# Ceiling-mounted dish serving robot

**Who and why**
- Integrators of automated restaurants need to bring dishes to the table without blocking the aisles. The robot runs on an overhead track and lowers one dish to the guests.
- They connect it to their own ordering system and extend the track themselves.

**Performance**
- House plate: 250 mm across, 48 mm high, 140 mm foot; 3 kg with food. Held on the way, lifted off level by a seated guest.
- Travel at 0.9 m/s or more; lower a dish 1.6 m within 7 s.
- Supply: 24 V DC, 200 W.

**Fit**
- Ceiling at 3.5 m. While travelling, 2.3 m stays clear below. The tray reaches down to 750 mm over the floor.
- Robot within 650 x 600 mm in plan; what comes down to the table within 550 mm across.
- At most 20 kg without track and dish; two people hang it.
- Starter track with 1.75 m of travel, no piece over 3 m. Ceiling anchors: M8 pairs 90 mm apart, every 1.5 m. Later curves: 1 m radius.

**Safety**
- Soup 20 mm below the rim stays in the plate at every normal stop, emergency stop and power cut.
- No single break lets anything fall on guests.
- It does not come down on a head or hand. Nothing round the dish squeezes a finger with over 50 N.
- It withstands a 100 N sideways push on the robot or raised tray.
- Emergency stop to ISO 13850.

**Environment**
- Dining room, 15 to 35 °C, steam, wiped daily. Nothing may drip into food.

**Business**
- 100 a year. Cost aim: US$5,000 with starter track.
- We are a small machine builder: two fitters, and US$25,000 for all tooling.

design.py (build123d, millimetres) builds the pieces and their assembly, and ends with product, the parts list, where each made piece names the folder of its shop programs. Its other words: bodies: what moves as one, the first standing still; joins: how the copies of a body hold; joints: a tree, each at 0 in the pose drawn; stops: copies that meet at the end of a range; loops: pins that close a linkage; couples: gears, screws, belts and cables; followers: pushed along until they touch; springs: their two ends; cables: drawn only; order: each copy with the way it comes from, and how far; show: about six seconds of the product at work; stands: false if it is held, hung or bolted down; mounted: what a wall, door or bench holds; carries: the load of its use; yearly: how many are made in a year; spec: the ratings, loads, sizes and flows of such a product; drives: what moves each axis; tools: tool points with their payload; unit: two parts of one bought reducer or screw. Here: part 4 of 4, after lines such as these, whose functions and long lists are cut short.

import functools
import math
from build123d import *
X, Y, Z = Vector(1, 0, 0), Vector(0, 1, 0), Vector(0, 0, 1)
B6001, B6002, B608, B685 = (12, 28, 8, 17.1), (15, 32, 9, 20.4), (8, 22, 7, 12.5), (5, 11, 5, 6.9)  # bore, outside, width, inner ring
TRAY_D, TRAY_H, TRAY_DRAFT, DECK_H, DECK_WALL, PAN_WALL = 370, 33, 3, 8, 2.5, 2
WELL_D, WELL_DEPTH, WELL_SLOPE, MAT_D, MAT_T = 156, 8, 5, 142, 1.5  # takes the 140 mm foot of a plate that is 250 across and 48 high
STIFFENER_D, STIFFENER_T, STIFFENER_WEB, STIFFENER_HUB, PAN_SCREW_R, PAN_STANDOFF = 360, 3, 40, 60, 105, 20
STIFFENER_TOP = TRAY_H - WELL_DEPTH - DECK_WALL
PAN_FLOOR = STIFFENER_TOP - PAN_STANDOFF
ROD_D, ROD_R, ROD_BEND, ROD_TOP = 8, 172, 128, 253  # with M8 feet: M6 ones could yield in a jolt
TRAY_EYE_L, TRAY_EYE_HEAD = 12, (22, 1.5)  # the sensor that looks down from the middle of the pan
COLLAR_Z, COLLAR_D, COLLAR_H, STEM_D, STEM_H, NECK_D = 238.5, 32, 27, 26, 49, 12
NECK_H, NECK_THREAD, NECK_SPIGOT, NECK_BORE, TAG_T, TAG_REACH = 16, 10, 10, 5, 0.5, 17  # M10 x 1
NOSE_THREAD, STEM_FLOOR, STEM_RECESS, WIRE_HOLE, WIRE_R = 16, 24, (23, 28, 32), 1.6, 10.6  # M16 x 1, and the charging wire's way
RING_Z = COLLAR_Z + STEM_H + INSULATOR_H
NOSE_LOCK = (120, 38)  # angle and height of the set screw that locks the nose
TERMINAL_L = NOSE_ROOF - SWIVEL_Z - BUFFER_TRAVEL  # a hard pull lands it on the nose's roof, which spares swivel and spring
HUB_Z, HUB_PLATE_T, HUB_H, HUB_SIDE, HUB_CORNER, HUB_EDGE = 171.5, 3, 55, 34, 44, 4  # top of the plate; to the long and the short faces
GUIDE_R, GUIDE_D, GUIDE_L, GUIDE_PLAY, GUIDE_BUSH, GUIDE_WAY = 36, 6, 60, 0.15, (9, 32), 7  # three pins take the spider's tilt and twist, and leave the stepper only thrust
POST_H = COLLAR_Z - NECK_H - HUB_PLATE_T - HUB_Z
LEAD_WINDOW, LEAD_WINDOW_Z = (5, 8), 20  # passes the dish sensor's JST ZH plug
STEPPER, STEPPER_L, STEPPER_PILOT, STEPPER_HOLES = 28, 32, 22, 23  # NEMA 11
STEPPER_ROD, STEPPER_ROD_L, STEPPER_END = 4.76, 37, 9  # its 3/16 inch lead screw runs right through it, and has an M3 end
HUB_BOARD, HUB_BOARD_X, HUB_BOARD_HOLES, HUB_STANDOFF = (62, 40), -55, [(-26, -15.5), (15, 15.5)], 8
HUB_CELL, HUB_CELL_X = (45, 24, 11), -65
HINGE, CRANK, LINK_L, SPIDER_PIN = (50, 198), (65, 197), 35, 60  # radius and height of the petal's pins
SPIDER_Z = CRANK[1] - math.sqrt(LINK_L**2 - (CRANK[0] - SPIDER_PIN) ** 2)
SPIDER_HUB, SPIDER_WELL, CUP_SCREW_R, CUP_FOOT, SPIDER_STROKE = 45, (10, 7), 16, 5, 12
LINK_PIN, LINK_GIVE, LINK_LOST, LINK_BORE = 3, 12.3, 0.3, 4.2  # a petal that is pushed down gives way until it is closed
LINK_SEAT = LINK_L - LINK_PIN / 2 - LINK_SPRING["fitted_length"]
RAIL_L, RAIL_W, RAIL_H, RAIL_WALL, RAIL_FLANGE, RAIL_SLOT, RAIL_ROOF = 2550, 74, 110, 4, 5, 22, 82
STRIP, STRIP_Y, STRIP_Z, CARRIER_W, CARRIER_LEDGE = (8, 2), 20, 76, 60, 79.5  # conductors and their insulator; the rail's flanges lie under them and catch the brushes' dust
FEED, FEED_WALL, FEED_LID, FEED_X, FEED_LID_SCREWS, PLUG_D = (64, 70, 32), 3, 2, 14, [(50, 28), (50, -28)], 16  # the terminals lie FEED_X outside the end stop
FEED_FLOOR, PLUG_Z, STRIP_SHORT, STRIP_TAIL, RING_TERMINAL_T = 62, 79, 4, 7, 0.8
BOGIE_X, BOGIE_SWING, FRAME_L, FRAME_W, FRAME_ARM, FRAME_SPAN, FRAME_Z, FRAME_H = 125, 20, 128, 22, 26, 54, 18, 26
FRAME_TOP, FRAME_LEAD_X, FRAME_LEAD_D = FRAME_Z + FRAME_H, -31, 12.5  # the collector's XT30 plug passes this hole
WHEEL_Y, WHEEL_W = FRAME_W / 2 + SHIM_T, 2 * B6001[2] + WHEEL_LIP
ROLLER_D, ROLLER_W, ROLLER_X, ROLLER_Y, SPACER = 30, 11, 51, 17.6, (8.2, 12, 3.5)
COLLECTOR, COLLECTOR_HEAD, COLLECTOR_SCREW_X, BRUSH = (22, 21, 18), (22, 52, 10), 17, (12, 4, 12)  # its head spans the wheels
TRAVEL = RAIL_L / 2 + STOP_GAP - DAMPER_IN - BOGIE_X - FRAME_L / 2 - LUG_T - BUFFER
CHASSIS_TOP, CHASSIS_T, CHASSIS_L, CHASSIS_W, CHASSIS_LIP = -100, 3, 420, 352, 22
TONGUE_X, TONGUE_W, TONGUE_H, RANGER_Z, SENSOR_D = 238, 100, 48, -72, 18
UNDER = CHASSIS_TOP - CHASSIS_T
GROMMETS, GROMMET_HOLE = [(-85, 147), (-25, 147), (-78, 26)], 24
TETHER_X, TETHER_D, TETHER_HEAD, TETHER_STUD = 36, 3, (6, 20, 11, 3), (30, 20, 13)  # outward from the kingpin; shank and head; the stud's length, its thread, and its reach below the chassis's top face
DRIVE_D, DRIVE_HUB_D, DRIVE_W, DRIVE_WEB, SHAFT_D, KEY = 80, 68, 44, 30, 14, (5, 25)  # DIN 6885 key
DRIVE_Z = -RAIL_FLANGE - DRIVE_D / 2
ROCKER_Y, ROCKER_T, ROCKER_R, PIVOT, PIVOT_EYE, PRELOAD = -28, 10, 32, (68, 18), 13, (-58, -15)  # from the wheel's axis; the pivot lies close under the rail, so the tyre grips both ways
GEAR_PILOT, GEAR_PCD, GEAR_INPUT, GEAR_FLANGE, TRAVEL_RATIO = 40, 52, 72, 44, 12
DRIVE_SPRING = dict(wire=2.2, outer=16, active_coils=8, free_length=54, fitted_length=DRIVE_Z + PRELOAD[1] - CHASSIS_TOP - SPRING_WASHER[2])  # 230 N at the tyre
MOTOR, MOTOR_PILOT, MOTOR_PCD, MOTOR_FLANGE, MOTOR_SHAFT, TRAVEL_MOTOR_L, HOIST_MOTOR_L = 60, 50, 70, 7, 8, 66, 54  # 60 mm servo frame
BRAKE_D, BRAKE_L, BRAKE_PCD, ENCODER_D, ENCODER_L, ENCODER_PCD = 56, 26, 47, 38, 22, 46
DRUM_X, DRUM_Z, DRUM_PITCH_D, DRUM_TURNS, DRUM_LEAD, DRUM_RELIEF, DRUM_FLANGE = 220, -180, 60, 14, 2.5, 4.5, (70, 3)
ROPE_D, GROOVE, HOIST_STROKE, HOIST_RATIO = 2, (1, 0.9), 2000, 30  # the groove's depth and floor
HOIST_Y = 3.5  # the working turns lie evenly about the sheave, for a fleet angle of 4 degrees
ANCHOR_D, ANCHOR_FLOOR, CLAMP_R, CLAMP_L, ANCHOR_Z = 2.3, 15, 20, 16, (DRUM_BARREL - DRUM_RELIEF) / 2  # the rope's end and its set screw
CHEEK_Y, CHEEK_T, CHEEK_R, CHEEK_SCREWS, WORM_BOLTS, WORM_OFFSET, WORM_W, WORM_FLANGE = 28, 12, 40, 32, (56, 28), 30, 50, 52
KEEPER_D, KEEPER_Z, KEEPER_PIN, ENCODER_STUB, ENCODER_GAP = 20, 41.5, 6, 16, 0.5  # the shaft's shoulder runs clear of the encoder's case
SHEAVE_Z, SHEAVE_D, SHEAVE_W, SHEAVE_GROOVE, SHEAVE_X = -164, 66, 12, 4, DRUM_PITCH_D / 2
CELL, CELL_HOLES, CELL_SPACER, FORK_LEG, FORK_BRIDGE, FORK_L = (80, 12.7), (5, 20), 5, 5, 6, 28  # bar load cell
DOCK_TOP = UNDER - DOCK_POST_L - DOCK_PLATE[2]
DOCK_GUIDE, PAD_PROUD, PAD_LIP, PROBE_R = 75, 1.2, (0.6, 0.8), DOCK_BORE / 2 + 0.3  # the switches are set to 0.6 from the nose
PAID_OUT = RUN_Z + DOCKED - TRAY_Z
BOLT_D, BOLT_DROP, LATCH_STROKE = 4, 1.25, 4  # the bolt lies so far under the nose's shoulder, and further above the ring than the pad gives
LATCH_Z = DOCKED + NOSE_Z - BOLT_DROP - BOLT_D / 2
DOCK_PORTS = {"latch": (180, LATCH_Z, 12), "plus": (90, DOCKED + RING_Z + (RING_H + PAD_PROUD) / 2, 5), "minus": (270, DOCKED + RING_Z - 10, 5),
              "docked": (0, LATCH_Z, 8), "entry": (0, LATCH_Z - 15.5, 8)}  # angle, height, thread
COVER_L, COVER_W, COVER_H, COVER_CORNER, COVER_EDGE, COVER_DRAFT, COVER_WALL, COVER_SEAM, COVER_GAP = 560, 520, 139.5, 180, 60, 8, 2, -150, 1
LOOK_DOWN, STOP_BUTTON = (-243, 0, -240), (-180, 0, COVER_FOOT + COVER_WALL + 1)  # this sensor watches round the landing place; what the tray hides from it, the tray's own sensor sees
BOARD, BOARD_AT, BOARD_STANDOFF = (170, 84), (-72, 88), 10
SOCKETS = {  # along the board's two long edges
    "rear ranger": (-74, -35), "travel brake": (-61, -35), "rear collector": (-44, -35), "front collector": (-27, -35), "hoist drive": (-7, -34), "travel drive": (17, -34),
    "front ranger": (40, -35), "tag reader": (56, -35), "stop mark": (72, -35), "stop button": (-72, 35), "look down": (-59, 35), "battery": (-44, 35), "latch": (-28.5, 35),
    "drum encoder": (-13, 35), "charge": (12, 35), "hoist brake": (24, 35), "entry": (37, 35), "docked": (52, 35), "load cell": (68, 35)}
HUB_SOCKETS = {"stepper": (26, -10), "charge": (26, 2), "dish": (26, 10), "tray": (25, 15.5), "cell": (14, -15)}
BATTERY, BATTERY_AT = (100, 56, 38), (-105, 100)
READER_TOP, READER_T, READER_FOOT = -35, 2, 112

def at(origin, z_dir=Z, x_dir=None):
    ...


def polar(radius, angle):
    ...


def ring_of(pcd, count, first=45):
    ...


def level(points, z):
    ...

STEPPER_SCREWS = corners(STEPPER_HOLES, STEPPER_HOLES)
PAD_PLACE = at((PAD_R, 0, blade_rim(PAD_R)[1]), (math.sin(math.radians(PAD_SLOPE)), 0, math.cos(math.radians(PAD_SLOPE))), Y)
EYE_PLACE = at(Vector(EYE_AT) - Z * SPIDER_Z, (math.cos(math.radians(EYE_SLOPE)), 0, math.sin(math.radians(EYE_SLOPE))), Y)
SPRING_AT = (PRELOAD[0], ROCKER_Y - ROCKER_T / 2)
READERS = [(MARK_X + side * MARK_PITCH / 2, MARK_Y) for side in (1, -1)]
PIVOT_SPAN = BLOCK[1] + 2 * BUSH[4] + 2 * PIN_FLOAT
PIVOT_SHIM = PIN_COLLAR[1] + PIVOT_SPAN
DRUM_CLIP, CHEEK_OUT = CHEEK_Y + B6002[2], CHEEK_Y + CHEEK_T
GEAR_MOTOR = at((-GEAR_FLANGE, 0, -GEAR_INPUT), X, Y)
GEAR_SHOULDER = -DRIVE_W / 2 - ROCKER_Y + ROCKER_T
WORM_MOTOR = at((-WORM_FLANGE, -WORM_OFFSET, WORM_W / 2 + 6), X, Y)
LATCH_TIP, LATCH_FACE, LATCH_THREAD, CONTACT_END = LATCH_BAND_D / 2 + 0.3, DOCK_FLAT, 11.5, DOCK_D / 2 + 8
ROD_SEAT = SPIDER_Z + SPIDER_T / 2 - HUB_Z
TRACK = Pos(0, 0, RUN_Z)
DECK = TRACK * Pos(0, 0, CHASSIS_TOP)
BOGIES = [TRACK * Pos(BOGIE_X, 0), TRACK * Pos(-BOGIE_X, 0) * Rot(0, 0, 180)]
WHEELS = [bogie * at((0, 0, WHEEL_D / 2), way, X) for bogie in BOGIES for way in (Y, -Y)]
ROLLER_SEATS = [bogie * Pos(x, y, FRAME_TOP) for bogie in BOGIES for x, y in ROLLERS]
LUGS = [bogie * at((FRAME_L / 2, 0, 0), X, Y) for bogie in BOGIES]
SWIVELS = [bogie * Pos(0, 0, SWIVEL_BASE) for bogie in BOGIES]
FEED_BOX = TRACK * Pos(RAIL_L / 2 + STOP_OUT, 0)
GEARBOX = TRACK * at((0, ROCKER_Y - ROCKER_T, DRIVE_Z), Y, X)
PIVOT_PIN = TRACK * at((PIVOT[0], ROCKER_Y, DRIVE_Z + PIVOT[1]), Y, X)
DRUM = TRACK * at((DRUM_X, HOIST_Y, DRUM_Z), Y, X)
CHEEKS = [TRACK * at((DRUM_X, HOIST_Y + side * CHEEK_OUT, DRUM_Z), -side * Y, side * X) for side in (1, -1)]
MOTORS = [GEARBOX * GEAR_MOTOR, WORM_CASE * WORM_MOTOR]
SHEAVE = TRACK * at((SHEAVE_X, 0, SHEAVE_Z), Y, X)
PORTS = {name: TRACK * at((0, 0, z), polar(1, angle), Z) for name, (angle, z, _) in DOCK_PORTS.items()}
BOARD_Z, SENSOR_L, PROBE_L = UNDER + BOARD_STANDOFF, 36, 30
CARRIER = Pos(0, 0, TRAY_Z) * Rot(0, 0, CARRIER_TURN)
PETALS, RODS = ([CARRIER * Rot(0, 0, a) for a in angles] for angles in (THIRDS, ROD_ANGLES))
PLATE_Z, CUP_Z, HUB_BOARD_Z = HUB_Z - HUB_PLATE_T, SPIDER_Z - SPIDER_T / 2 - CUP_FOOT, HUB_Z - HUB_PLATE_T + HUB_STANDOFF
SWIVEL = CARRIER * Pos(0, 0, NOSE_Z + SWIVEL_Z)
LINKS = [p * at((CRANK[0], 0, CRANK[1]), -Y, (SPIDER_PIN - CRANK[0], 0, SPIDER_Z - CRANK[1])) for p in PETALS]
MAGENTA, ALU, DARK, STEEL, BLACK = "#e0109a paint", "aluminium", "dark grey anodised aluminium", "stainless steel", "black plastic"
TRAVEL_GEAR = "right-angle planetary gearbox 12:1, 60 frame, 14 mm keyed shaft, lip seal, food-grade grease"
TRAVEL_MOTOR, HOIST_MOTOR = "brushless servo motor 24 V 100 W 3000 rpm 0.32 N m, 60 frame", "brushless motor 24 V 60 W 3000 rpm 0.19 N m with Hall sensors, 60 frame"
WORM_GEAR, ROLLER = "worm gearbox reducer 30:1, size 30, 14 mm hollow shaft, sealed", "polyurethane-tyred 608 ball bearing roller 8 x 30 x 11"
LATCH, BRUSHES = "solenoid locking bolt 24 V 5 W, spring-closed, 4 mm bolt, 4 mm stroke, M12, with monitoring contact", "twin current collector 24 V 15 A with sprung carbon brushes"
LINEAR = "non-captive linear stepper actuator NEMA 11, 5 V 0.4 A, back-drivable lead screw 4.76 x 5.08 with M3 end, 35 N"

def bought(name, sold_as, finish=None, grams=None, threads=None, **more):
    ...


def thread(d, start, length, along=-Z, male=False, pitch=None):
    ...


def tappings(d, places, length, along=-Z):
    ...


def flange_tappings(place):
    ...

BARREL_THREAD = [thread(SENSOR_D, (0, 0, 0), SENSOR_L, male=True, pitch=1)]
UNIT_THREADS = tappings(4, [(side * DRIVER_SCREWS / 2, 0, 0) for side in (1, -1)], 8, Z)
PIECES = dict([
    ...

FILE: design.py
    bought("Backup battery", "LiFePO4 battery 22.4 V 1.5 Ah with charger, protection and thermistor", "blue plastic", 380, UNIT_THREADS),
    bought("Tag reader", "RFID read head M18, 24 V, CAN", "blue plastic", 45, BARREL_THREAD),
    bought("Stop mark sensor", "retro-reflective optical sensor M18, 24 V PNP", BLACK, 35, BARREL_THREAD),
    bought("Rangefinder", "time-of-flight laser rangefinder M18, class 1, 24 V, 3 m, 0 to 10 V", BLACK, 40, BARREL_THREAD),
    bought("Area sensor", "time-of-flight area sensor M18, class 1, 8 x 8 zones over 45 degrees, 4 m, 24 V, CAN", BLACK, 40, BARREL_THREAD),
    bought("Tray sensor", "time-of-flight area sensor, short sealed M18 case, class 1, 8 x 8 zones over 60 degrees, 3.5 m, 3.3 V 0.1 A, I2C with pull-ups", BLACK, 8, [thread(SENSOR_D, (0, 0, 0), TRAY_EYE_L, male=True, pitch=1)]),
    bought("Stop button", "emergency stop button 22 mm, 24 V 3 A, normally closed", "red plastic", 45, [thread(22, (0, 0, 0), 14, male=True, pitch=1)]),
    bought("Gearbox case", TRAVEL_GEAR, ALU, 820, tappings(5, level(ring_of(GEAR_PCD, 4), 0), 10) + flange_tappings(GEAR_MOTOR)),
    bought("Gearbox output", TRAVEL_GEAR, "steel", 380, tappings(5, [(0, 0, GEAR_SHOULDER + DRIVE_WEB - 0.5)], 14)), bought("Gearbox input", TRAVEL_GEAR, "steel", 60),
    bought("Travel stator", TRAVEL_MOTOR, "black paint", 480, tappings(3, level(ring_of(BRAKE_PCD, 3, 30), -TRAVEL_MOTOR_L), 8, Z)), bought("Travel rotor", TRAVEL_MOTOR, "steel", 220),
    bought("Hoist stator", HOIST_MOTOR, "black paint", 380, tappings(3, level(ring_of(BRAKE_PCD, 3, 30), -HOIST_MOTOR_L), 8, Z)), bought("Hoist rotor", HOIST_MOTOR, "steel", 170),
    bought("Brake", "spring-applied motor brake 24 V 6 W 0.2 N m with hand release", "zinc steel", 260, tappings(3, level(ring_of(ENCODER_PCD, 2, 0), BRAKE_L), 8)),
    bought("Travel encoder", "incremental encoder 5 V 1000 lines, 8 mm blind shaft", BLACK, 50), bought("Drum encoder", "multi-turn absolute encoder 24 V CAN, 8 mm blind shaft", ALU, 90),
    bought("Worm case", WORM_GEAR, "grey paint", 600, flange_tappings(WORM_MOTOR)), bought("Worm wheel", WORM_GEAR, "bronze", 230), bought("Worm", WORM_GEAR, "steel", 90),
    bought("Load cell", "bar load cell 50 kg, 80 x 12.7 x 12.7", ALU, 30, tappings(4, [(-x, 0, 0) for x in CELL_HOLES], CELL[1], Z) + tappings(5, [(x - CELL[0], 0, 0) for x in CELL_HOLES], CELL[1], Z)),
    bought("Latch solenoid", LATCH, "zinc steel", 80, [thread(12, (0, 0, LATCH_FACE), LATCH_THREAD, male=True)]), bought("Latch bolt", LATCH, "steel", 10),
    bought("Charging contact", "sprung ball contact M5, 3 mm ball, 0.9 mm stroke, 3 A", "gold", 3, [thread(5, (0, 0, CONTACT_END - 3), 19, male=True)]),
    bought("Dock switch", "inductive proximity switch M8, 2 mm, flush, 24 V PNP", "nickel", 10, [thread(8, (0, 0, 0), PROBE_L, Z, True, 1)]),
    bought("Rope terminal", "swaged stop terminal for 2 mm wire rope", STEEL, 4),
    bought("Petal stepper", LINEAR, "black paint", 105, tappings(2.5, level(STEPPER_SCREWS, 0), 4.5, Z)), bought("Stepper rod", LINEAR, "steel", 5, [thread(3, (0, 0, ROD_SEAT), STEPPER_END, male=True)]),
    bought("Hub battery", "lithium polymer battery 7.4 V 450 mAh with protection and thermistor", "silver plastic", 26),
    bought("Dish sensor", "diffuse photoelectric sensor 8 mm barrel, 5 V", BLACK, 8),
])


def n(name, *numbers):
    return [f"{name}-{k}" for k in numbers or (1,)]


def batch(name, count, k=0):
    """The k-th run of count copies."""
    return n(name, *range(k * count + 1, (k + 1) * count + 1))


def one(*names):
    return [f"{name}-1" for name in names]


def spot(place, *point):
    return list((place * Pos(*(point or (0, 0, 0)))).position)


def way(place, direction=Z):
    return list((place * Pos(direction)).position - place.position)


def put(copies, direction=None, travel=40, **more):
    return {"put": copies, **({"from": list(direction), "travel": travel} if direction is not None else {}), **more}


def aside(name, *steps):
    return {"group": name, "steps": list(steps)}


def hinge(name, on, place, direction=Z, **more):
    return {"name": name, "type": "hinge", "on": on, "moves": name, "at": spot(place), "axis": way(place, direction), **more}


BOGIE_NAMES = ("front bogie", "rear bogie")
BODIES = {
    "track": one("Rail"),
    "shuttle": [
        *one("Chassis", "Control board", "Backup battery", "Reader bracket", "Tag reader", "Stop mark sensor", "Stop button", "Button nut", "Board cover", "Drive cover", "Lower cover", "Drip pan", "Pivot block",
             "Hoist cover", "Button bracket", "Area sensor", "Drive spring", "Spring seat screw", "Spring seat nut", "Hoist stator", "Drum encoder", "Keeper pin", "Worm case", "Cell spacer", "Load cell", "Sheave fork", "Sheave bearing inner",
             "Sheave screw", "Sheave nut", "Guard pin", "Dock plate", "Dock cone", "Fairlead", "Wiper", "Dock pad", "Latch solenoid"),
        *(copy for name, count in {
            "Swivel housing": 2, "Swivel bearing outer": 4, "Swivel screw": 8, "Grommet": 3, "Board standoff": 6, "Board screw": 6, "Motor drive": 2, "Unit screw": 6, "Clinch nut": 4, "Reader screw": 2, "Bracket screw": 2,
            "Rangefinder": 2, "Sensor nut": 5, "Upper post": 6, "Lower post": 6, "Dock post": 4, "Post screw": 20, "Cover screw": 12, "Block screw": 4, "Pivot bush": 2, "Cheek": 2, "Cheek screw": 4,
            "Drum bearing outer": 2, "Reducer screw": 4, "Cell screw": 2, "Fork screw": 2, "Overload nut": 2, "Cone screw": 4, "Charging contact": 2, "Contact nut": 2, "Dock switch": 2, "Switch nut": 2, "Tether stud": 2, "Tether nut": 2, "Tether lock nut": 2}.items() for copy in batch(name, count)),
        *batch("Motor screw", 4, 1), *n("Brake", 2), *batch("Brake screw", 3, 1), *batch("Encoder screw", 2, 1), *n("Spacer", 9, 10)],
    **{name: [copy for piece, count in {
        "Bogie frame": 1, "Kingpin": 1, "Axle": 1, "Wheel shim": 2, "Wheel bearing inner": 4, "Wheel circlip": 2, "Spacer": 4, "Guide roller inner": 4, "Roller screw": 4, "Anti-drop lug": 1, "Lug screw": 2,
        "Buffer": 1, "Collector": 1, "Brush": 2, "Collector screw": 2, "Swivel bearing inner": 2, "Swivel sleeve": 1, "Pin washer": 1, "Pin nut": 1, "Tether head": 1}.items() for copy in batch(piece, count, k)]
       for k, name in enumerate(BOGIE_NAMES)},
    **{f"wheel {k + 1}": [*n("Wheel hub", k + 1), *n("Wheel tyre", k + 1), *batch("Wheel bearing outer", 2, k)] for k in range(4)},
    **{f"roller {k}": n("Guide roller", k) for k in range(1, 9)},
    "rocker": [*one("Rocker", "Pivot pin", "Pivot shim", "Pivot circlip", "Gearbox case", "Travel stator", "Brake", "Travel encoder", "Spring washer"), *n("Pin washer", 3), *n("Pin nut", 3), *n("Spring seat screw", 2),
               *batch("Gearbox screw", 4), *batch("Motor screw", 4), *batch("Brake screw", 3), *batch("Encoder screw", 2)],
    "drive wheel": one("Gearbox output", "Drive hub", "Drive tyre", "Shaft washer", "Shaft screw", "Key"),
    "travel rotor": one("Travel rotor", "Gearbox input"),
    "drum": [*one("Drum", "Drum shaft", "Rope clamp screw", "Worm wheel"), *n("Key", 2, 3), *batch("Drum bearing inner", 2), *batch("Drum circlip", 2)],
    "hoist rotor": one("Hoist rotor", "Worm"), "keeper": one("Keeper roller"), "sheave": one("Sheave", "Sheave bearing outer", "Sheave circlip"), "latch": one("Latch bolt"),
    "line end": one("Rope terminal", "Line swivel inner"),
    "carrier": [
        *one("Stem", "Line swivel outer", "Nose circlip", "Buffer spring", "Nose", "Rope sleeve", "Latch band", "Charging ring", "Insulator", "Tray deck", "Mat", "Stiffener", "Tray pan", "Hub cover",
             "Ring pin", "Solder tag", "Battery hood", "Nose set screw", "Hub yoke", "Neck nut", "Hub plate", "Petal stepper", "Hub board", "Hub battery",
             "Tray sensor", "Tray sensor nut", "Cup tail", "Limit standoff", "Limit washer", "Limit screw"),
        *(copy for name, count in {"Rod": 3, "Rod seal": 3, "Rod set screw": 3, "Rod thin nut": 3, "Rod lock nut": 3, "Pan standoff": 3, "Pan screw": 3, "Insert": 3, "Hinge post": 3, "Yoke screw": 6, "Plate screw": 9,
                                   "Stepper screw": 4, "Hub standoff": 2, "Hub board screw": 2, "Guide bush": 3, "Tail nut": 2, "Tail screw": 2}.items() for copy in batch(name, count))],
    "spider": [*one("Spider", "Stepper rod", "Spider nut", "Cup", "Sensor arm", "Dish sensor"), *batch("Guide pin", 3), *batch("Cup screw", 3), *batch("Sensor arm screw", 2), *batch("Link pin", 3)],
    **{f"petal {k}": [*n("Petal", k), *n("Petal root", k), *n("Petal pad", k), *n("Petal liner", k), *n("Pin", k, k + 3), *n("Insert", 2 * k + 2, 2 * k + 3), *batch("Petal screw", 2, k - 1)] for k in (1, 2, 3)},
    **{f"link {k}": n("Link", k) + n("Link spring", k) for k in (1, 2, 3)},
}

# Threads without a nylon ring or a second nut are locked: by a dry pre-applied patch next to plastics, by medium-strength threadlocker elsewhere.
JOINS = [
    ["Drip pan-1", "Hoist cover-1", "glue"], ["Dish sensor-1", "Sensor arm-1", "glue"], ["Mat-1", "Tray deck-1", "rests"],  # ABS cement; epoxy
    ["Conductor cap-1", "Conductor carrier-1", "glue"],  # epoxy on its tongues: the cap, shut in between rail and end stop, is the carrier's fixed point
    ["Station tag-1", "Marker bracket-1", "glue"], ["Reflector-1", "Marker bracket-1", "glue"], *([f"Petal {rubber}-{k}", f"Petal-{k}", "glue"] for rubber in ("pad", "liner") for k in (1, 2, 3)),  # their own adhesive backing
    ["Tray deck-1", "Stiffener-1", "glue"], ["Hub battery-1", "Battery hood-1", "glue"],  # thin double-sided tape, the battery's with a pull tab
    ["Tray pan-1", "Tray deck-1", "glue"],  # food-grade silicone all round: with the rods' seals it shuts the tray's hollow, so the tray is wiped clean where it hangs
    ["Travel rotor-1", "Gearbox input-1", "press"], ["Hoist rotor-1", "Worm-1", "press"],
    ["Insert-1", "Hub cover-1", "press"], ["Insert-2", "Hub cover-1", "press"], ["Insert-3", "Battery hood-1", "press"],
    *([f"Insert-{k}", f"Petal-{k // 2 - 1}", "press"] for k in range(4, 10)),
    *([copy, "Feed box-1", "press"] for copy in n("Insert", 10, 11) + batch("Terminal insert", 2)),
    *([copy, "Chassis-1", "press"] for copy in batch("Clinch nut", 4)), *([copy, "Chassis-1", "press"] for copy in batch("Board standoff", 6)),  # self-clinching: the sheet flows into an undercut
    *([copy, "Hub plate-1", "press"] for copy in batch("Hub standoff", 2) + batch("Tail nut", 2) + one("Limit standoff")), *([copy, "Stiffener-1", "press"] for copy in batch("Pan standoff", 3)),  # self-clinching too
    ["Rope sleeve-1", "Nose-1", "press"], *([copy, "Spider-1", "press"] for copy in batch("Guide pin", 3)),
    *([copy, "Stem-1", "glue"] for copy in batch("Rod", 3)),  # retaining compound fills each seat, so the rod does not rock on its set screw
    *([f"Hanger-{k + end}", f"Hanger post-{k}", "weld"] for k in (1, 2) for end in (0, 2)),  # MIG fillets all round
    ["Drive tyre-1", "Drive hub-1", "overmould"], *([f"Wheel tyre-{k}", f"Wheel hub-{k}", "overmould"] for k in range(1, 5)),  # on a knurl and a bonding primer
    ["Sheave bearing outer-1", "Sheave-1", "press"], ["Sheave circlip-1", "Sheave-1", "snap"], ["Guard pin-1", "Sheave fork-1", "press"], ["Dock pad-1", "Dock cone-1", "snap"],
    ["Pivot circlip-1", "Pivot pin-1", "snap"], ["Nose circlip-1", "Nose-1", "snap"], ["Rope terminal-1", "Line swivel inner-1", "glue"],  # retaining compound; the load bears on the terminal's head
    ["Key-1", "Gearbox output-1", "press"], ["Key-2", "Drum shaft-1", "press"], ["Key-3", "Drum shaft-1", "press"],
    *([f"Wheel bearing outer-{k + 1}", f"Wheel hub-{k // 2 + 1}", "press"] for k in range(8)),
    *([f"Wheel circlip-{k + 1}", f"Axle-{k // 2 + 1}", "snap"] for k in range(4)),
    *([f"Swivel bearing outer-{k + 1}", f"Swivel housing-{k // 2 + 1}", "press"] for k in range(4)),
    *([f"Tether head-{k}", f"Bogie frame-{k}", "glue"] for k in (1, 2)),  # retaining compound; the load bears on the head
    *(join for k in (1, 2) for join in ([f"Pivot bush-{k}", "Pivot block-1", "press"], [f"Drum bearing outer-{k}", f"Cheek-{k}", "press"],
                                        [f"Drum circlip-{k}", "Drum shaft-1", "snap"], ["Keeper pin-1", f"Cheek-{k}", "press"])),
    *(join for k in (1, 2, 3) for join in ([f"Grommet-{k}", "Chassis-1", "snap"], [f"Rod seal-{k}", "Tray deck-1", "snap"], [f"Pin-{k}", f"Petal root-{k}", "press"], [f"Pin-{k + 3}", f"Petal root-{k}", "press"],
                                           [f"Link pin-{k}", "Spider-1", "press"])),
]

ROPE_PER_DEGREE = math.pi * DRUM_PITCH_D / 360
UP, DOWN = -PAID_OUT / ROPE_PER_DEGREE, (HOIST_STROKE - PAID_OUT) / ROPE_PER_DEGREE
JOINTS = [
    {"name": "travel", "type": "slide", "on": "track", "moves": "shuttle", "at": spot(TRACK), "axis": list(X), "range": [-TRAVEL, TRAVEL]},
    *(hinge(name, "shuttle", place, range=[-BOGIE_SWING, BOGIE_SWING]) for name, place in zip(BOGIE_NAMES, SWIVELS)),
    *(hinge(f"wheel {k + 1}", BOGIE_NAMES[k // 2], place * Pos(0, 0, WHEEL_Y + WHEEL_W / 2), axis=list(Y)) for k, place in enumerate(WHEELS)),
    *(hinge(f"roller {k + 1}", BOGIE_NAMES[k // 4], place * Pos(0, 0, SPACER[2] + B608[2] / 2)) for k, place in enumerate(ROLLER_SEATS)),
    hinge("rocker", "shuttle", PIVOT_PIN * Pos(0, 0, PIVOT_SHIM - PIVOT_SPAN / 2), range=[-3, 0]),  # the rail is its upper stop; off the rail it rises 7 degrees, until the spring is slack
    hinge("drive wheel", "rocker", GEARBOX), hinge("travel rotor", "rocker", MOTORS[0]),
    hinge("drum", "shuttle", DRUM, -Z, range=[UP, DOWN], after={"latch": LATCH_STROKE}), hinge("hoist rotor", "shuttle", MOTORS[1]),
    hinge("keeper", "shuttle", CHEEKS[0] * Pos(0, KEEPER_Z, CHEEK_OUT)), hinge("sheave", "shuttle", SHEAVE),
    {"name": "latch", "type": "slide", "on": "shuttle", "moves": "latch", "at": spot(PORTS["latch"], 0, 0, LATCH_FACE), "axis": way(PORTS["latch"]), "range": [0, LATCH_STROKE]},
    {"name": "hoist", "type": "cord", "on": "shuttle", "moves": "line end", "at": spot(TRACK, 0, 0, DOCK_TOP), "axis": list(-Z), "range": [-PAID_OUT, HOIST_STROKE - PAID_OUT]},
    {**hinge("spin", "line end", SWIVEL), "moves": "carrier"},  # over 44 N the swivel also slides up to 7 mm in the nose, against the buffer spring
    {"name": "petals", "type": "slide", "on": "carrier", "moves": "spider", "at": spot(CARRIER, 0, 0, HUB_Z), "axis": list(-Z), "range": [0, SPIDER_STROKE]},
    *(hinge(f"petal {k + 1}", "carrier", place * Pos(HINGE[0], 0, HINGE[1]), Y) for k, place in enumerate(PETALS)),
    *(hinge(f"link {k + 1}", f"petal {k + 1}", place * Pos(CRANK[0], 0, CRANK[1]), Y) for k, place in enumerate(PETALS)),
]


def bearing(name, *numbers):
    return [copy for k in numbers for copy in (f"{name} inner-{k}", f"{name} outer-{k}")]


def bogie_steps(k):
    steps, end = [put(n("Bogie frame", k + 1)), put(n("Kingpin", k + 1), -Z), put(n("Axle", k + 1), Y, 70)], way(LUGS[k])
    for w in (2 * k, 2 * k + 1):
        out = Vector(way(WHEELS[w]))
        steps += [put(n("Wheel shim", w + 1), out),
                  aside(f"wheel {w + 1}", put(n("Wheel hub", w + 1)), put(n("Wheel tyre", w + 1), in_place="poured"), put(bearing("Wheel bearing", 2 * w + 1), -out), put(bearing("Wheel bearing", 2 * w + 2), out)),
                  put([f"@wheel {w + 1}"], out), put(n("Wheel circlip", w + 1), out)]
    steps += [put(batch("Spacer", 4, k), Z), *(put([f"Guide roller inner-{r}", f"Guide roller-{r}"], Z) for r in range(4 * k + 1, 4 * k + 5)), put(batch("Roller screw", 4, k), Z),
              put(n("Collector", k + 1) + batch("Brush", 2, k), Z), put(batch("Collector screw", 2, k), Z),
              put(n("Anti-drop lug", k + 1), end), put(batch("Lug screw", 2, k), end), put(n("Buffer", k + 1), end), put(n("Tether head", k + 1), Z)]
    return aside(BOGIE_NAMES[k], *steps)


def swivel_steps(k):
    return [aside(f"swivel {k + 1}", put(n("Swivel housing", k + 1)), put(bearing("Swivel bearing", 2 * k + 1), -Z), put(n("Swivel sleeve", k + 1), Z, 60), put(bearing("Swivel bearing", 2 * k + 2), Z)),
            put([f"@swivel {k + 1}"], -Z, 70)]


def motor_steps(k, name):
    return [put(one(f"{name} stator", f"{name} rotor"), -X), put(batch("Motor screw", 4, k), -X, 90), put(n("Brake", k + 1), -X, 50), put(batch("Brake screw", 3, k), -X)]


TRAVEL_DRIVE = aside(
    "travel drive", put(one("Gearbox case", "Gearbox output", "Gearbox input")), put(one("Key"), X), put(one("Rocker"), Y, 60), put(batch("Gearbox screw", 4), Y),
    aside("drive wheel", put(one("Drive hub")), put(one("Drive tyre"), in_place="poured")), put(["@drive wheel"], Y, 60), put(one("Shaft washer"), Y), put(one("Shaft screw"), Y),
    *motor_steps(0, "Travel"), put(one("Travel encoder"), -X), put(batch("Encoder screw", 2), -X), put(one("Spring washer"), -Z), put(n("Spring seat screw", 2), -Z),
    put(one("Pivot pin"), Y), put(n("Pin washer", 3), -Y), put(n("Pin nut", 3), -Y),
    aside("pivot", put(one("Pivot block")), put(n("Pivot bush", 1), -Y), put(n("Pivot bush", 2), Y)), put(["@pivot"], Y, 100), put(one("Pivot shim"), Y), put(one("Pivot circlip"), Y))
HOIST = aside(
    "hoist", put(one("Drum shaft")), put(n("Key", 2), X), put(one("Drum"), Y, 130), put(one("Rope clamp screw"), -X),
    aside("drive cheek", put(n("Cheek", 1)), put(bearing("Drum bearing", 1), -Y)), put(["@drive cheek"], Y, 80),
    aside("encoder cheek", put(n("Cheek", 2)), put(bearing("Drum bearing", 2), Y)), put(["@encoder cheek"], -Y, 60), put(one("Keeper roller"), Z, 60), put(one("Keeper pin"), -Y, 90),
    put(n("Drum circlip", 1), Y, 60), put(n("Drum circlip", 2), -Y), put(n("Key", 3), X), put(one("Worm case", "Worm wheel", "Worm"), Y, 70), put(batch("Reducer screw", 4), Y, 80), *motor_steps(1, "Hoist"), put(one("Drum encoder"), -Y), put(batch("Encoder screw", 2, 1), -Y))
WEIGHER = aside(
    "weigher", put(one("Load cell")), put(one("Sheave fork"), -Z), put(batch("Fork screw", 2), -Z, 70), put(one("Guard pin"), Y),
    aside("sheave", put(one("Sheave")), put(bearing("Sheave bearing", 1), Y), put(one("Sheave circlip"), Y), put(n("Spacer", 9), -Y), put(n("Spacer", 10), Y)), put(["@sheave"], -Z, 60), put(one("Sheave screw"), -Y), put(one("Sheave nut"), Y), put(one("Cell spacer"), Z))
DOCK = aside(
    "dock", put(one("Dock cone")), put(one("Fairlead"), Z), put(one("Wiper"), Z), put(one("Dock plate"), Z), put(batch("Cone screw", 4), Z), put(one("Dock pad"), -Z), put(one("Latch solenoid", "Latch bolt"), -X),
    put(n("Charging contact", 1), Y), put(n("Charging contact", 2), -Y), put(n("Contact nut", 1), Y), put(n("Contact nut", 2), -Y),
    put(batch("Dock switch", 2), X), put(batch("Switch nut", 2), X), put(batch("Dock post", 4), Z), put(batch("Post screw", 4, 4), -Z))
SHUTTLE = aside(
    "shuttle", put(one("Chassis")), put(batch("Clinch nut", 2), -Z), put(batch("Clinch nut", 2, 1), Z), put(batch("Board standoff", 6), -Z), put(batch("Grommet", 3), Z), *swivel_steps(0), *swivel_steps(1), put(batch("Swivel screw", 8), Z),
    put(n("Motor drive", 1), Z), put(n("Unit screw", 1, 2), -Z), put(n("Motor drive", 2) + one("Backup battery"), -Z), put(n("Unit screw", 3, 4, 5, 6), Z),
    put(one("Control board"), Z), put(batch("Board screw", 6), Z),
    aside("readers", put(one("Reader bracket")), put(one("Tag reader", "Stop mark sensor"), Z, 50), put(n("Sensor nut", 1, 2), -Z)), put(["@readers"], Z), put(batch("Reader screw", 2), Z),
    put(n("Rangefinder", 1), X, 50), put(n("Sensor nut", 3), -X), put(n("Rangefinder", 2), -X, 50), put(n("Sensor nut", 4), X),
    WEIGHER, put(["@weigher"], -Z), put(batch("Cell screw", 2), Z), put(batch("Overload nut", 2), Z), DOCK, put(["@dock"], -Z, 120), put(batch("Post screw", 4, 3), Z),
    put(n("Lower post", 6), -Z), put(n("Post screw", 12), Z),
    put(one("Spring seat screw"), Z), put(one("Spring seat nut"), -Z), put(one("Drive spring"), Z), TRAVEL_DRIVE, put(["@travel drive"], Z, 120), put(batch("Block screw", 4), -Z),
    put(batch("Upper post", 6), Z), put(batch("Post screw", 6), -Z), HOIST, put(["@hoist"], -Z, 220), put(batch("Cheek screw", 4), Z), put(batch("Lower post", 5), -Z), put(n("Post screw", 7, 8, 9, 10, 11), Z),
    aside("panel", put(one("Button bracket")), put(one("Area sensor", "Stop button"), -Z, 50), put(n("Sensor nut", 5) + one("Button nut"), Z, 50)), put(["@panel"], -Z), put(batch("Bracket screw", 2), -Z),
    bogie_steps(0), bogie_steps(1), put(["@front bogie"], Z, 140), put(["@rear bogie"], Z, 140), put(n("Pin washer", 1, 2), -Z), put(n("Pin nut", 1, 2), -Z),
    *(step for k in (1, 2) for step in (aside(f"tether {k}", put(n("Tether stud", k)), put(n("Tether nut", k), -Z)), put([f"@tether {k}"], Z))), put(batch("Tether lock nut", 2), -Z))
COVERS = [  # they go on last, and come off, with the shuttle on its rail and the carrier on its line
    put(one("Board cover"), Y, COVER_W / 2), put(one("Drive cover"), -Y, COVER_W / 2), put(batch("Cover screw", 6), Z),
    aside("bowl", put(one("Hoist cover")), put(one("Drip pan"), Z)), put(["@bowl"], Y, COVER_W / 2), put(one("Lower cover"), -Y, COVER_W / 2), put(batch("Cover screw", 6, 1), -Z)]


def petal_steps(k):
    side, number = way(PETALS[k], -Y), k + 1
    return [aside(f"petal {number}", put(n("Petal", number)), put(n("Insert", 2 * k + 4, 2 * k + 5), -Z), put(n("Petal pad", number) + n("Petal liner", number), way(PETALS[k] * PAD_PLACE, -Z)), put(n("Petal root", number), -Z),
                  put(batch("Petal screw", 2, k), -Z), put(n("Link", number), -Z), put(n("Pin", k + 4), side), put(n("Link spring", number), way(LINKS[k], X))),
            put([f"@petal {number}"], way(PETALS[k], X), 60), put(n("Pin", number) + n("Link pin", number), side, 20)]

CARRIER_STEPS = aside(
    "carrier", put(one("Stem")), *(put(n("Rod", k + 1), way(place, X)) for k, place in enumerate(RODS)), put(batch("Rod set screw", 3), -Z),
    aside("hub frame", put(one("Hub yoke")), put(batch("Hinge post", 3), -Z), put(batch("Yoke screw", 6), Z), put(batch("Guide bush", 3), -Z),
          aside("hub cover", put(one("Hub cover")), put(batch("Insert", 2), -Z)), put(["@hub cover"], Z, 70)),
    put(["@hub frame"], -Z), put(one("Solder tag"), -Z, 60), put(one("Neck nut"), -Z, 60),
    aside("hub floor", put(one("Hub plate")), put(batch("Hub standoff", 2), -Z), put(batch("Tail nut", 2) + one("Limit standoff"), Z),
          put(one("Hub board"), Z), put(batch("Hub board screw", 2), Z), put(one("Petal stepper", "Stepper rod"), Z), put(batch("Stepper screw", 4), -Z)),
    put(["@hub floor"], -Z, 50), put(batch("Plate screw", 8), -Z),
    aside("spider", put(one("Spider")), put(batch("Guide pin", 3), Z), put(one("Sensor arm"), way(CARRIER, Y)), put(batch("Sensor arm screw", 2), way(CARRIER, Y)), put(one("Dish sensor"), way(CARRIER * EYE_PLACE))),
    put(["@spider"], -Z, GUIDE_L), put(one("Spider nut"), -Z), put(one("Limit washer"), -Z), put(one("Limit screw"), -Z),
    put(one("Cup"), -Z), put(batch("Cup screw", 3), -Z), put(one("Cup tail"), -Z), put(batch("Tail screw", 2), -Z), *(step for k in range(3) for step in petal_steps(k)),
    aside("hood", put(one("Battery hood")), put(n("Insert", 3), -Z), put(one("Hub battery"), -Z)),
    put(["@hood"], path=[way(CARRIER, Vector(move)) for move in ((-4, 0, 0), (0, 0, 14), (-18, 0, 0), (0, 31, 0), (-60, 0, 0))]), put(n("Plate screw", 9), -Z),
    aside("deck", put(one("Tray deck")), put(batch("Rod seal", 3), Z)), put(["@deck"], -Z), put(batch("Rod thin nut", 3), -Z),
    aside("stiffener", put(one("Stiffener")), put(batch("Pan standoff", 3), Z)), put(["@stiffener"], -Z), put(batch("Rod lock nut", 3), -Z),
    aside("pan", put(one("Tray pan")), put(one("Tray sensor"), -Z), put(one("Tray sensor nut"), Z)),
    put(["@pan"], -Z), put(batch("Pan screw", 3), -Z), put(one("Mat"), Z, 20), put(one("Ring pin"), Z), put(one("Insulator"), Z), put(one("Charging ring"), Z), put(one("Latch band"), Z),
    aside("nose", put(one("Nose")), put(one("Rope sleeve"), Z), put(one("Buffer spring"), -Z, 50), put(bearing("Line swivel", 1), -Z), put(one("Nose circlip"), -Z), put(one("Rope terminal"), -Z)), put(["@nose"], Z),
    put(one("Nose set screw"), way(CARRIER, Vector(polar(1, NOSE_LOCK[0]))), 10))
ORDER = [
    put(one("Rail")), aside("conductors", put(one("Conductor carrier")), put(batch("Conductor", 2), X, RAIL_L)), put(["@conductors"], X, RAIL_L + 10),
    *(put(n("Slot nut", k), side * X, RAIL_L / 2) for k, side in ((10, 1), (9, 1), (2, 1), (1, 1), (6, 1), (5, 1), (3, -1), (4, -1), (8, -1), (7, -1))),
    *(step for k in (0, 1) for step in (
        aside(f"hanger {k + 1}", put(n("Hanger post", k + 1)), put(n("Hanger", k + 1), -Z), put(n("Hanger", k + 3), Z)), put([f"@hanger {k + 1}"], Z), put(batch("Slot screw", 2, k), Z))),
    aside("marker", put(one("Marker bracket")), put(one("Station tag", "Reflector"), -Z)), put(["@marker"], Y, 60), put(n("Slot screw", 9, 10), Z),
    SHUTTLE, put(["@shuttle"], -X, RAIL_L / 2 + COVER_L), put(one("Conductor cap"), -X),
    *(step for k, out in enumerate((X, -X)) for step in (
        aside(f"stop {k + 1}", put(n("End stop", k + 1)), put(n("Shock absorber", k + 1), out, 90), put(n("Absorber nut", 2 * k + 1), -out, 90), put(n("Absorber nut", 2 * k + 2), out, 160)),
        put([f"@stop {k + 1}"], out, 90))), put(batch("Slot screw", 4, 1), Z),
    aside("feed", put(one("Feed box")), put(batch("Terminal insert", 2) + n("Insert", 10, 11), Z), put(one("Supply plug"), X), put(one("Plug nut"), -X, 10)), put(["@feed"], X), put(batch("Feed screw", 2), X),
    put(batch("Ring terminal", 2), Z), put(batch("Feed screw", 2, 1), Z), put(one("Feed lid"), Z), put(batch("Lid screw", 2), Z), CARRIER_STEPS, put(["@carrier"], -Z, 100), *COVERS]


def cable(d, finish, frame, body, *points):
    """A run through corner points, bent at four diameters where the legs allow; a body's name changes the body from there on."""
    corners_, bodies = [], []
    for point in points:
        if isinstance(point, str):
            body = point
        else:
            corners_.append(Vector(spot(frame, *point)))
            bodies.append(body)
    legs = [b - a for a, b in zip(corners_, corners_[1:])]
    room = [leg.length * (0.95 if k in (0, len(legs) - 1) else 0.48) for k, leg in enumerate(legs)]
    through = [[bodies[0], list(corners_[0]), list(legs[0].normalized())]]
    for k, (a, b) in enumerate(zip(legs, legs[1:])):
        reach = min(4 * d * math.tan(math.radians(a.get_angle(b)) / 2), room[k], room[k + 1])
        through += [[bodies[k + 1], list(corners_[k + 1] + leg.normalized() * reach * side), list(leg.normalized())] for leg, side in ((a, -1), (b, 1))]
    return {"d": d, "finish": finish, "through": through + [[bodies[-1], list(corners_[-1]), list(legs[-1].normalized())]]}


def lead(socket, d, height, *points, pin=0):
    """From its socket on the control board, up to a height, and away."""
    x, y = Vector(BOARD_AT).X + SOCKETS[socket][0] + pin, Vector(BOARD_AT).Y + SOCKETS[socket][1]
    return cable(d, "black rubber", TRACK, "shuttle", (x, y, BOARD_Z + 2), (x, y, height), *points)


def lead_below(socket, d, grommet_number, lane, depth, *points, pin=0):
    """A lead that goes down through a grommet, in one of six lanes."""
    x, y = (a + b for a, b in zip(GROMMETS[grommet_number], polar(5.5, 60 * lane)))
    height = -66 + 2 * lane + 2 * d
    return lead(socket, d, height, (x, y, height), (x, y, depth), *points, pin=pin)


def hub_lead(socket, d, finish, *points, pin=(0, 0)):
    x, y = HUB_BOARD_X + HUB_SOCKETS[socket][0] + pin[0], HUB_SOCKETS[socket][1] + pin[1]
    return cable(d, finish, CARRIER, "carrier", (x, y, HUB_BOARD_Z + 2), *((x, y, p) if isinstance(p, float | int) else p for p in points))


def collector_lead(socket, body, side, *points):
    x, high = side * (BOGIE_X + FRAME_LEAD_X), FRAME_TOP + 14
    return lead(socket, 4.5, -38, *points, (x, 0, -38), body, (x, 0, high), (side * (BOGIE_X - COLLECTOR[0] / 2), 0, high))


def port(name, radius):
    return spot(TRACK.inverse() * PORTS[name], 0, 0, radius)


ROPE_R, GEAR_Y, WORM_Y = DRUM_PITCH_D / 2, ROCKER_Y - ROCKER_T - GEAR_INPUT, HOIST_Y + WORM_MOTOR.position.Z + CHEEK_OUT
ROPE_SLOPE = math.degrees(math.atan2(SHEAVE_Z - DRUM_Z, DRUM_X - SHEAVE_X))
WOUND, FIRST_TURN = 6, (DRUM_TURNS / 2 + 0.75) * DRUM_LEAD
MOTOR_PLUG_X, BRAKE_PLUG_X = DRUM_X - WORM_FLANGE - 33, DRUM_X - WORM_FLANGE - HOIST_MOTOR_L - BRAKE_L / 2
STEM_WAY, NECK_WAY, SOCKET_Z = COLLAR_Z + STEM_RECESS[1] + 0.9, HUB_Z + ROD_SEAT + STEPPER_ROD_L + 2.5, DRUM_Z + WORM_OFFSET


def wound(body, place, angles, lead_per_turn=0, start=0):
    """Points of the rope round a wheel whose axis is the z of place."""
    return [[body, spot(place, *polar(ROPE_R, a), start + lead_per_turn * (a - angles[0]) / 360), way(place, Vector(polar(math.copysign(1, angles[1] - angles[0]), a + 90)))] for a in angles]


def tray_lead():
    """Up the stem's neck, through the rod over the lobe, and along the pan; its plug is crimped on after threading."""
    d, finish, low, high = 1.5, "black rubber", PAN_FLOOR + 1.5, STIFFENER_TOP - STIFFENER_T - 1.5
    hub = hub_lead("tray", d, finish, 186, (-27, 16, 196), (-20, 10, NECK_WAY), (1.5, 0, NECK_WAY), (1.5, 0, ROD_TOP), (ROD_BEND - ROD_R, 0, ROD_TOP))
    bend = CARRIER * at((ROD_BEND - ROD_R, 0, ROD_TOP - ROD_BEND), -Y, X)
    rod = [["carrier", spot(bend, *polar(ROD_BEND, a), 0), way(bend, Vector(polar(1, a + 90)))] for a in range(105, 180, 15)]
    pan = cable(d, finish, CARRIER, "carrier", (-ROD_R, 0, ROD_TOP - ROD_BEND), (-ROD_R, 0, low), (-PAN_SCREW_R, 10, low), (-30, 0, high), (0, 0, high), (0, 0, PAN_FLOOR - PAN_WALL + TRAY_EYE_L))
    return {**hub, "through": hub["through"] + rod + pan["through"]}


# Supply: 24 V, 15 A from the room's fused supply -> supply plug -> ring terminals in the feed box -> two conductors -> four brushes -> control board, fuse 15 A.
# The two collectors are alike, and the rear one is turned round with its bogie: its socket on the board has its poles the other way.
# The stop buttons that guests and staff reach are on the room's walls, and cut that supply in its cabinet; the one on the shuttle is for whoever works on it.
# Behind a 2 A fuse and a diode, so that a shuttle hung the wrong way round stays dead: sensors, latch, stop button, charging, and the logic's 5 V 1 A and 3.3 V 0.8 A.
# Nothing here is on mains, so nothing is earthed. Every lead and both batteries end in keyed plugs; only sockets with the same pins and voltages take each other's plugs.
# Backup: 22.4 V battery, joined by diodes to the logic and to relay K2; in an outage it carries the shuttle through its stop, and keeps the controller awake while the brakes hold.
# Stop circuit, category 1: the stop button, or a rail under 20 V, drops K1 and closes the hoist brake at once, with 200 N on the line; a turning motor generates 17 V at most.
# K1 changes the drives over from the rail to a 2 A feed from K2, on which the travel drive ramps down at 0.7 m/s2: 1.4 s and 0.7 m, and soup climbs 8 mm at the plate's rim.
# A timer drops K2 after 2.4 s whatever the controller does; that cuts the feed and closes the travel brake, on a shuttle that stands.
# Travel motor (6 A, 12 A peak) and its encoder <- travel drive <- board (power and CAN). Hoist motor (3.5 A, 7 A peak) <- hoist drive <- board.
# Brakes (0.25 A each), latch (0.2 A) and charging contacts (9 V, 0.35 A) <- the board's transistors. Drum encoder, tag reader, area sensor <- CAN. Load cell <- HX711.
# Rangefinders, stop mark sensor, dock switches and the latch's contact <- the board's inputs.
# Descent: the tray sensor sees the tray's whole width from 320 mm below it, and the area sensor sees who comes near. The hoist pays out only while the carrier reports a free way, 15 times a second.
# Docking: the hoist creeps from the entry switch on, 30 mm short, and stops when the rods press the pad with 20 N, as the load cell reads it.
# The docked switch goes off as the nose's square shoulder passes it; then the bolt closes, and the shuttle moves only when the bolt's contact says so.
# Carrier: charging ring, and stem with its solder tag -> hub board -> 7.4 V battery; stepper (0.4 A) <- DRV8848; dish sensor <- 5 V and an input; tray sensor <- 3.3 V and I2C. Orders come by radio.
# In the dock the contacts feed the hub board past the charger. The controller switches the battery in for a trip only, so a carrier that rests in a dead dock is off.
CABLES = [
    {"d": ROPE_D, "finish": "stainless steel", "through": [["shuttle", spot(TRACK, 0, 0, DOCK_TOP), list(-Z)], ["line end", spot(SWIVEL, 0, 0, TERMINAL_L), list(-Z)]]},  # 7 x 19 wire rope
    {"d": ROPE_D, "finish": "stainless steel", "through": wound("shuttle", DRUM, [285, 270 + ROPE_SLOPE], 0, FIRST_TURN - WOUND * DRUM_LEAD) + wound("shuttle", SHEAVE, [270 + ROPE_SLOPE, 225, 180]) + [["shuttle", spot(TRACK, 0, 0, DOCK_TOP), list(-Z)]]},
    {"d": ROPE_D, "finish": "stainless steel", "through": [["drum", spot(DRUM, 0, -ANCHOR_FLOOR, ANCHOR_Z), way(DRUM, -Y)], ["drum", spot(DRUM, 0, ROPE_D - ROPE_R, ANCHOR_Z), way(DRUM, -Y)],
                                                           *wound("drum", DRUM, list(range(255, 284 - 360 * WOUND, -30)), DRUM_LEAD, FIRST_TURN - DRUM_LEAD / 24)]},
    *(cable(3, colour, FEED_BOX, "track", (FEED[0] - 12, side * 3, PLUG_Z), (FEED[0] - 20, side * 3, PLUG_Z), (FEED_X + 22, side * STRIP_Y, PLUG_Z + 1), (FEED_X + 13, side * STRIP_Y, PLUG_Z + 1))
      for side, colour in ((1, "red rubber"), (-1, "black rubber"))),
    collector_lead("front collector", "front bogie", 1, (-40, 42, -38), (BOGIE_X + FRAME_LEAD_X, 42, -38)), collector_lead("rear collector", "rear bogie", -1),
    *(cable(TETHER_D, "stainless steel", bogie, name, (TETHER_X, 0, FRAME_TOP - TETHER_HEAD[1]), "shuttle", (TETHER_X, 0, CHASSIS_TOP - TETHER_STUD[2] + TETHER_STUD[0]))
      for bogie, name in zip(BOGIES, BOGIE_NAMES)),  # the tethers, drawn without their 2 mm of slack
    lead("travel drive", 5, -52, (-20, 36, -52), (97, 36, -52), (97, -48, -52), (97, -48, -87), (97, -74, -87)),
    lead("travel brake", 3, -45, (-172, 15, -45), (-172, -40, -45), (-123, -55, -45), "rocker", (-123, GEAR_Y + BRAKE_D / 2, DRIVE_Z)),
    lead("rear ranger", 3, RANGER_Z, (-180, 30, RANGER_Z), (-180, 0, RANGER_Z), (SENSOR_L - TONGUE_X, 0, RANGER_Z)),
    lead("front ranger", 3, -68, (0, 42, -68), (150, 42, -68), (178, 0, RANGER_Z), (TONGUE_X - SENSOR_L, 0, RANGER_Z)),
    lead("tag reader", 3, -56, (21, 84, -56), (21, 84, -93), (85, 84, -93), (*READERS[0], -81), (*READERS[0], READER_TOP - SENSOR_L)),
    lead("stop mark", 3, -62, (21, 66, -62), (21, 66, -91), (*READERS[1], -91), (*READERS[1], READER_TOP - SENSOR_L)),
    cable(5, "orange rubber", TRACK, "shuttle", (70, -92, -93), (-77, -92, -93), "rocker", (-77, -100, DRIVE_Z - 27)),
    cable(3, "green rubber", TRACK, "shuttle", (70, -124, -92), (-149, -124, -92), "rocker", (-149, -115, DRIVE_Z - 18)),
    lead_below("hoist drive", 5, 2, 0, -150, (-72.5, -45, -150), (-72.5, -45, -114), (-72.5, -74, -114)),
    cable(5, "orange rubber", TRACK, "shuttle", (-60, -105, -114), (MOTOR_PLUG_X, -105, -114), (MOTOR_PLUG_X, -105, SOCKET_Z - 20), (MOTOR_PLUG_X, WORM_Y - 21, SOCKET_Z - 20)),
    lead_below("battery", 4, 0, 2, -165, (-105, 110, -165), (-105, 110, UNDER - BATTERY[2])),
    lead_below("stop button", 3, 0, 3, -205, (-130, 0, -205), (*STOP_BUTTON[:2], -205), (*STOP_BUTTON[:2], STOP_BUTTON[2] + 42)),
    lead_below("look down", 3, 0, 1, -180, (-130, 0, -180), (*LOOK_DOWN[:2], -180), (*LOOK_DOWN[:2], LOOK_DOWN[2] + SENSOR_L)),
    lead_below("latch", 3, 0, 4, LATCH_Z, port("latch", 88), port("latch", LATCH_FACE + 36)),
    lead_below("drum encoder", 3, 0, 5, -185, (-82, -90, -185), (DRUM_X, -90, -185), (DRUM_X, HOIST_Y - CHEEK_OUT - ENCODER_L, -185)),
    lead_below("charge", 2, 1, 3, DOCK_PORTS["plus"][1], port("plus", 60), port("plus", CONTACT_END), pin=-1.25),
    lead_below("charge", 2, 1, 2, -240, (-85, 60, -240), (-85, -78, -240), port("minus", 78), port("minus", CONTACT_END), pin=1.25),
    lead_below("hoist brake", 3, 1, 1, SOCKET_Z, (BRAKE_PLUG_X, 130, SOCKET_Z), (BRAKE_PLUG_X, WORM_Y + BRAKE_D / 2, SOCKET_Z)),
    *(lead_below(name, 3, 1, lane, DOCK_PORTS[name][1], (72, 60, DOCK_PORTS[name][1]), port(name, 72), port(name, PROBE_R + PROBE_L)) for name, lane in (("entry", 0), ("docked", 5))),
    lead_below("load cell", 3, 1, 4, -122, (-10, 50, -116), (-10, CELL[1] / 2, -116)),
    hub_lead("charge", 1.2, "red rubber", NECK_WAY, (-0.8, -1.6, NECK_WAY), (-0.8, -1.6, STEM_WAY), (WIRE_R, 0, STEM_WAY), (WIRE_R, 0, RING_Z), pin=(0, -1)),
    tray_lead(),
    hub_lead("charge", 1.2, "black rubber", 198, (-24, 4, 210), (2 - TAG_REACH, 0, 213), (2 - TAG_REACH, 0, HUB_Z + POST_H - TAG_T), pin=(0, 1)),
    hub_lead("stepper", 3, "grey rubber", 192, (-STEPPER / 2, -10, 192)),
    *(hub_lead("cell", 1.2, colour, height, (x, y - 3, height), (x, y, 194), (HUB_CELL_X + HUB_CELL[0] / 2, y, 194), pin=(pin, 0))
      for pin, height, x, y, colour in ((-2, 187, -38, 3, "red rubber"), (0, 185, -35, -5, "black rubber"))),
    hub_lead("dish", 2, "black rubber", HUB_Z + LEAD_WINDOW_Z, *level([(-18, 16.6), polar(19.2, 60), polar(45, 60)], HUB_Z + LEAD_WINDOW_Z), (46, 26, HUB_Z + 18), "spider", (55, 21, 172), (66, 20, 169)),
]

product = {
    "name": "Overhead dish serving robot",
    "yearly": 100,
    "stands": False,
    "mounted": n("Hanger", 3, 4),
    "pieces": PIECES, "bodies": BODIES, "joins": JOINS, "joints": JOINTS,
    "stops": [*({"joint": "travel", "at": side * TRAVEL, "between": [f"Buffer-{k}", f"Shock absorber-{k}"]} for k, side in ((1, 1), (2, -1))),  # the rangefinders see the end stops' targets, and halt the shuttle before
              {"joint": "petals", "at": 0, "between": ["Petal root-1", "Hinge post-1"]}, {"joint": "petals", "at": SPIDER_STROKE, "between": ["Spider-1", "Limit washer-1"]}],
    # Each link's spring holds the spider's pin at the end of its slot, so it works as a plain pin until a hand pushes the petal down
    "loops": [{"between": [f"link {k + 1}", "spider"], "at": spot(place, SPIDER_PIN, 0, SPIDER_Z), "axis": way(place, Y)} for k, place in enumerate(PETALS)],
    "couples": [
        {"follows": "drive wheel", "drive": "travel", "between": ["Drive tyre-1", "Rail-1"], "friction": True},
        {"follows": "travel rotor", "drive": "drive wheel", "ratio": TRAVEL_RATIO, "between": ["Gearbox input-1", "Gearbox output-1"], "unit": True},
        {"follows": "hoist rotor", "drive": "drum", "ratio": HOIST_RATIO, "between": ["Worm-1", "Worm wheel-1"], "unit": True},
        {"follows": "hoist", "drive": "drum", "ratio": ROPE_PER_DEGREE, "drum": "Drum-1"}],
    "followers": [{"joint": "rocker", "between": ["Drive tyre-1", "Rail-1"], "toward": 1}],
    "springs": [{"copy": "Drive spring-1", "from": ["shuttle", spot(DECK, *SPRING_AT, 0)], "to": ["rocker", spot(DECK, *SPRING_AT, DRIVE_SPRING["fitted_length"])]},
                *({"copy": f"Link spring-{k}", "from": [f"link {k}", spot(link, LINK_SEAT, 0, 0)], "to": ["spider", spot(link, LINK_L - LINK_PIN / 2, 0, 0)]} for k, link in enumerate(LINKS, 1))],
    "drives": [
        {"joint": "travel", "by": one("Travel stator", "Travel rotor"), "rated": 85, "peak": 85, "speed": 1000, "brake": True},  # 0.32 N m x 12 x 0.9 on a 40 mm radius, to which the drive is limited; the tyre grips 115 N, and 16 N are needed
        {"joint": "drum", "by": one("Hoist stator", "Hoist rotor"), "rated": 3.4, "peak": 6.8, "speed": 600, "brake": True},  # 0.19 N m x 30 x 0.6; 314 mm/s of line
        {"joint": "petals", "by": one("Petal stepper", "Stepper rod"), "rated": 35, "peak": 35, "speed": 10},  # the petals' weight takes up to 15 N of it; the screw runs back under a hand, so no finger stays trapped and a pulled petal opens
        {"joint": "latch", "by": one("Latch solenoid", "Latch bolt"), "rated": 5, "peak": 8, "speed": 100}],
    "tools": [{"on": "Tray deck-1", "at": spot(CARRIER, 0, 0, TRAY_H - WELL_DEPTH), "payload_kg": 3}],
    "carries": [{"on": ["Mat-1"], "newtons": 30}],
    "cables": CABLES, "order": ORDER,
    "show": [{"move": {"petals": SPIDER_STROKE, "latch": LATCH_STROKE}, "seconds": 0.7}, {"move": {"drum": UP}, "seconds": 1.4}, {"move": {"latch": 0}, "seconds": 0.2},
             {"move": {"travel": -900}, "seconds": 1}, {"move": {"travel": 0}, "seconds": 1}, {"move": {"latch": LATCH_STROKE}, "seconds": 0.2},
             {"move": {"drum": 0}, "seconds": 1.4}, {"move": {"petals": 0, "latch": 0}, "seconds": 0.7}],
    "spec": {"grams": 34600, "volts": 24, "watts": 200},
}
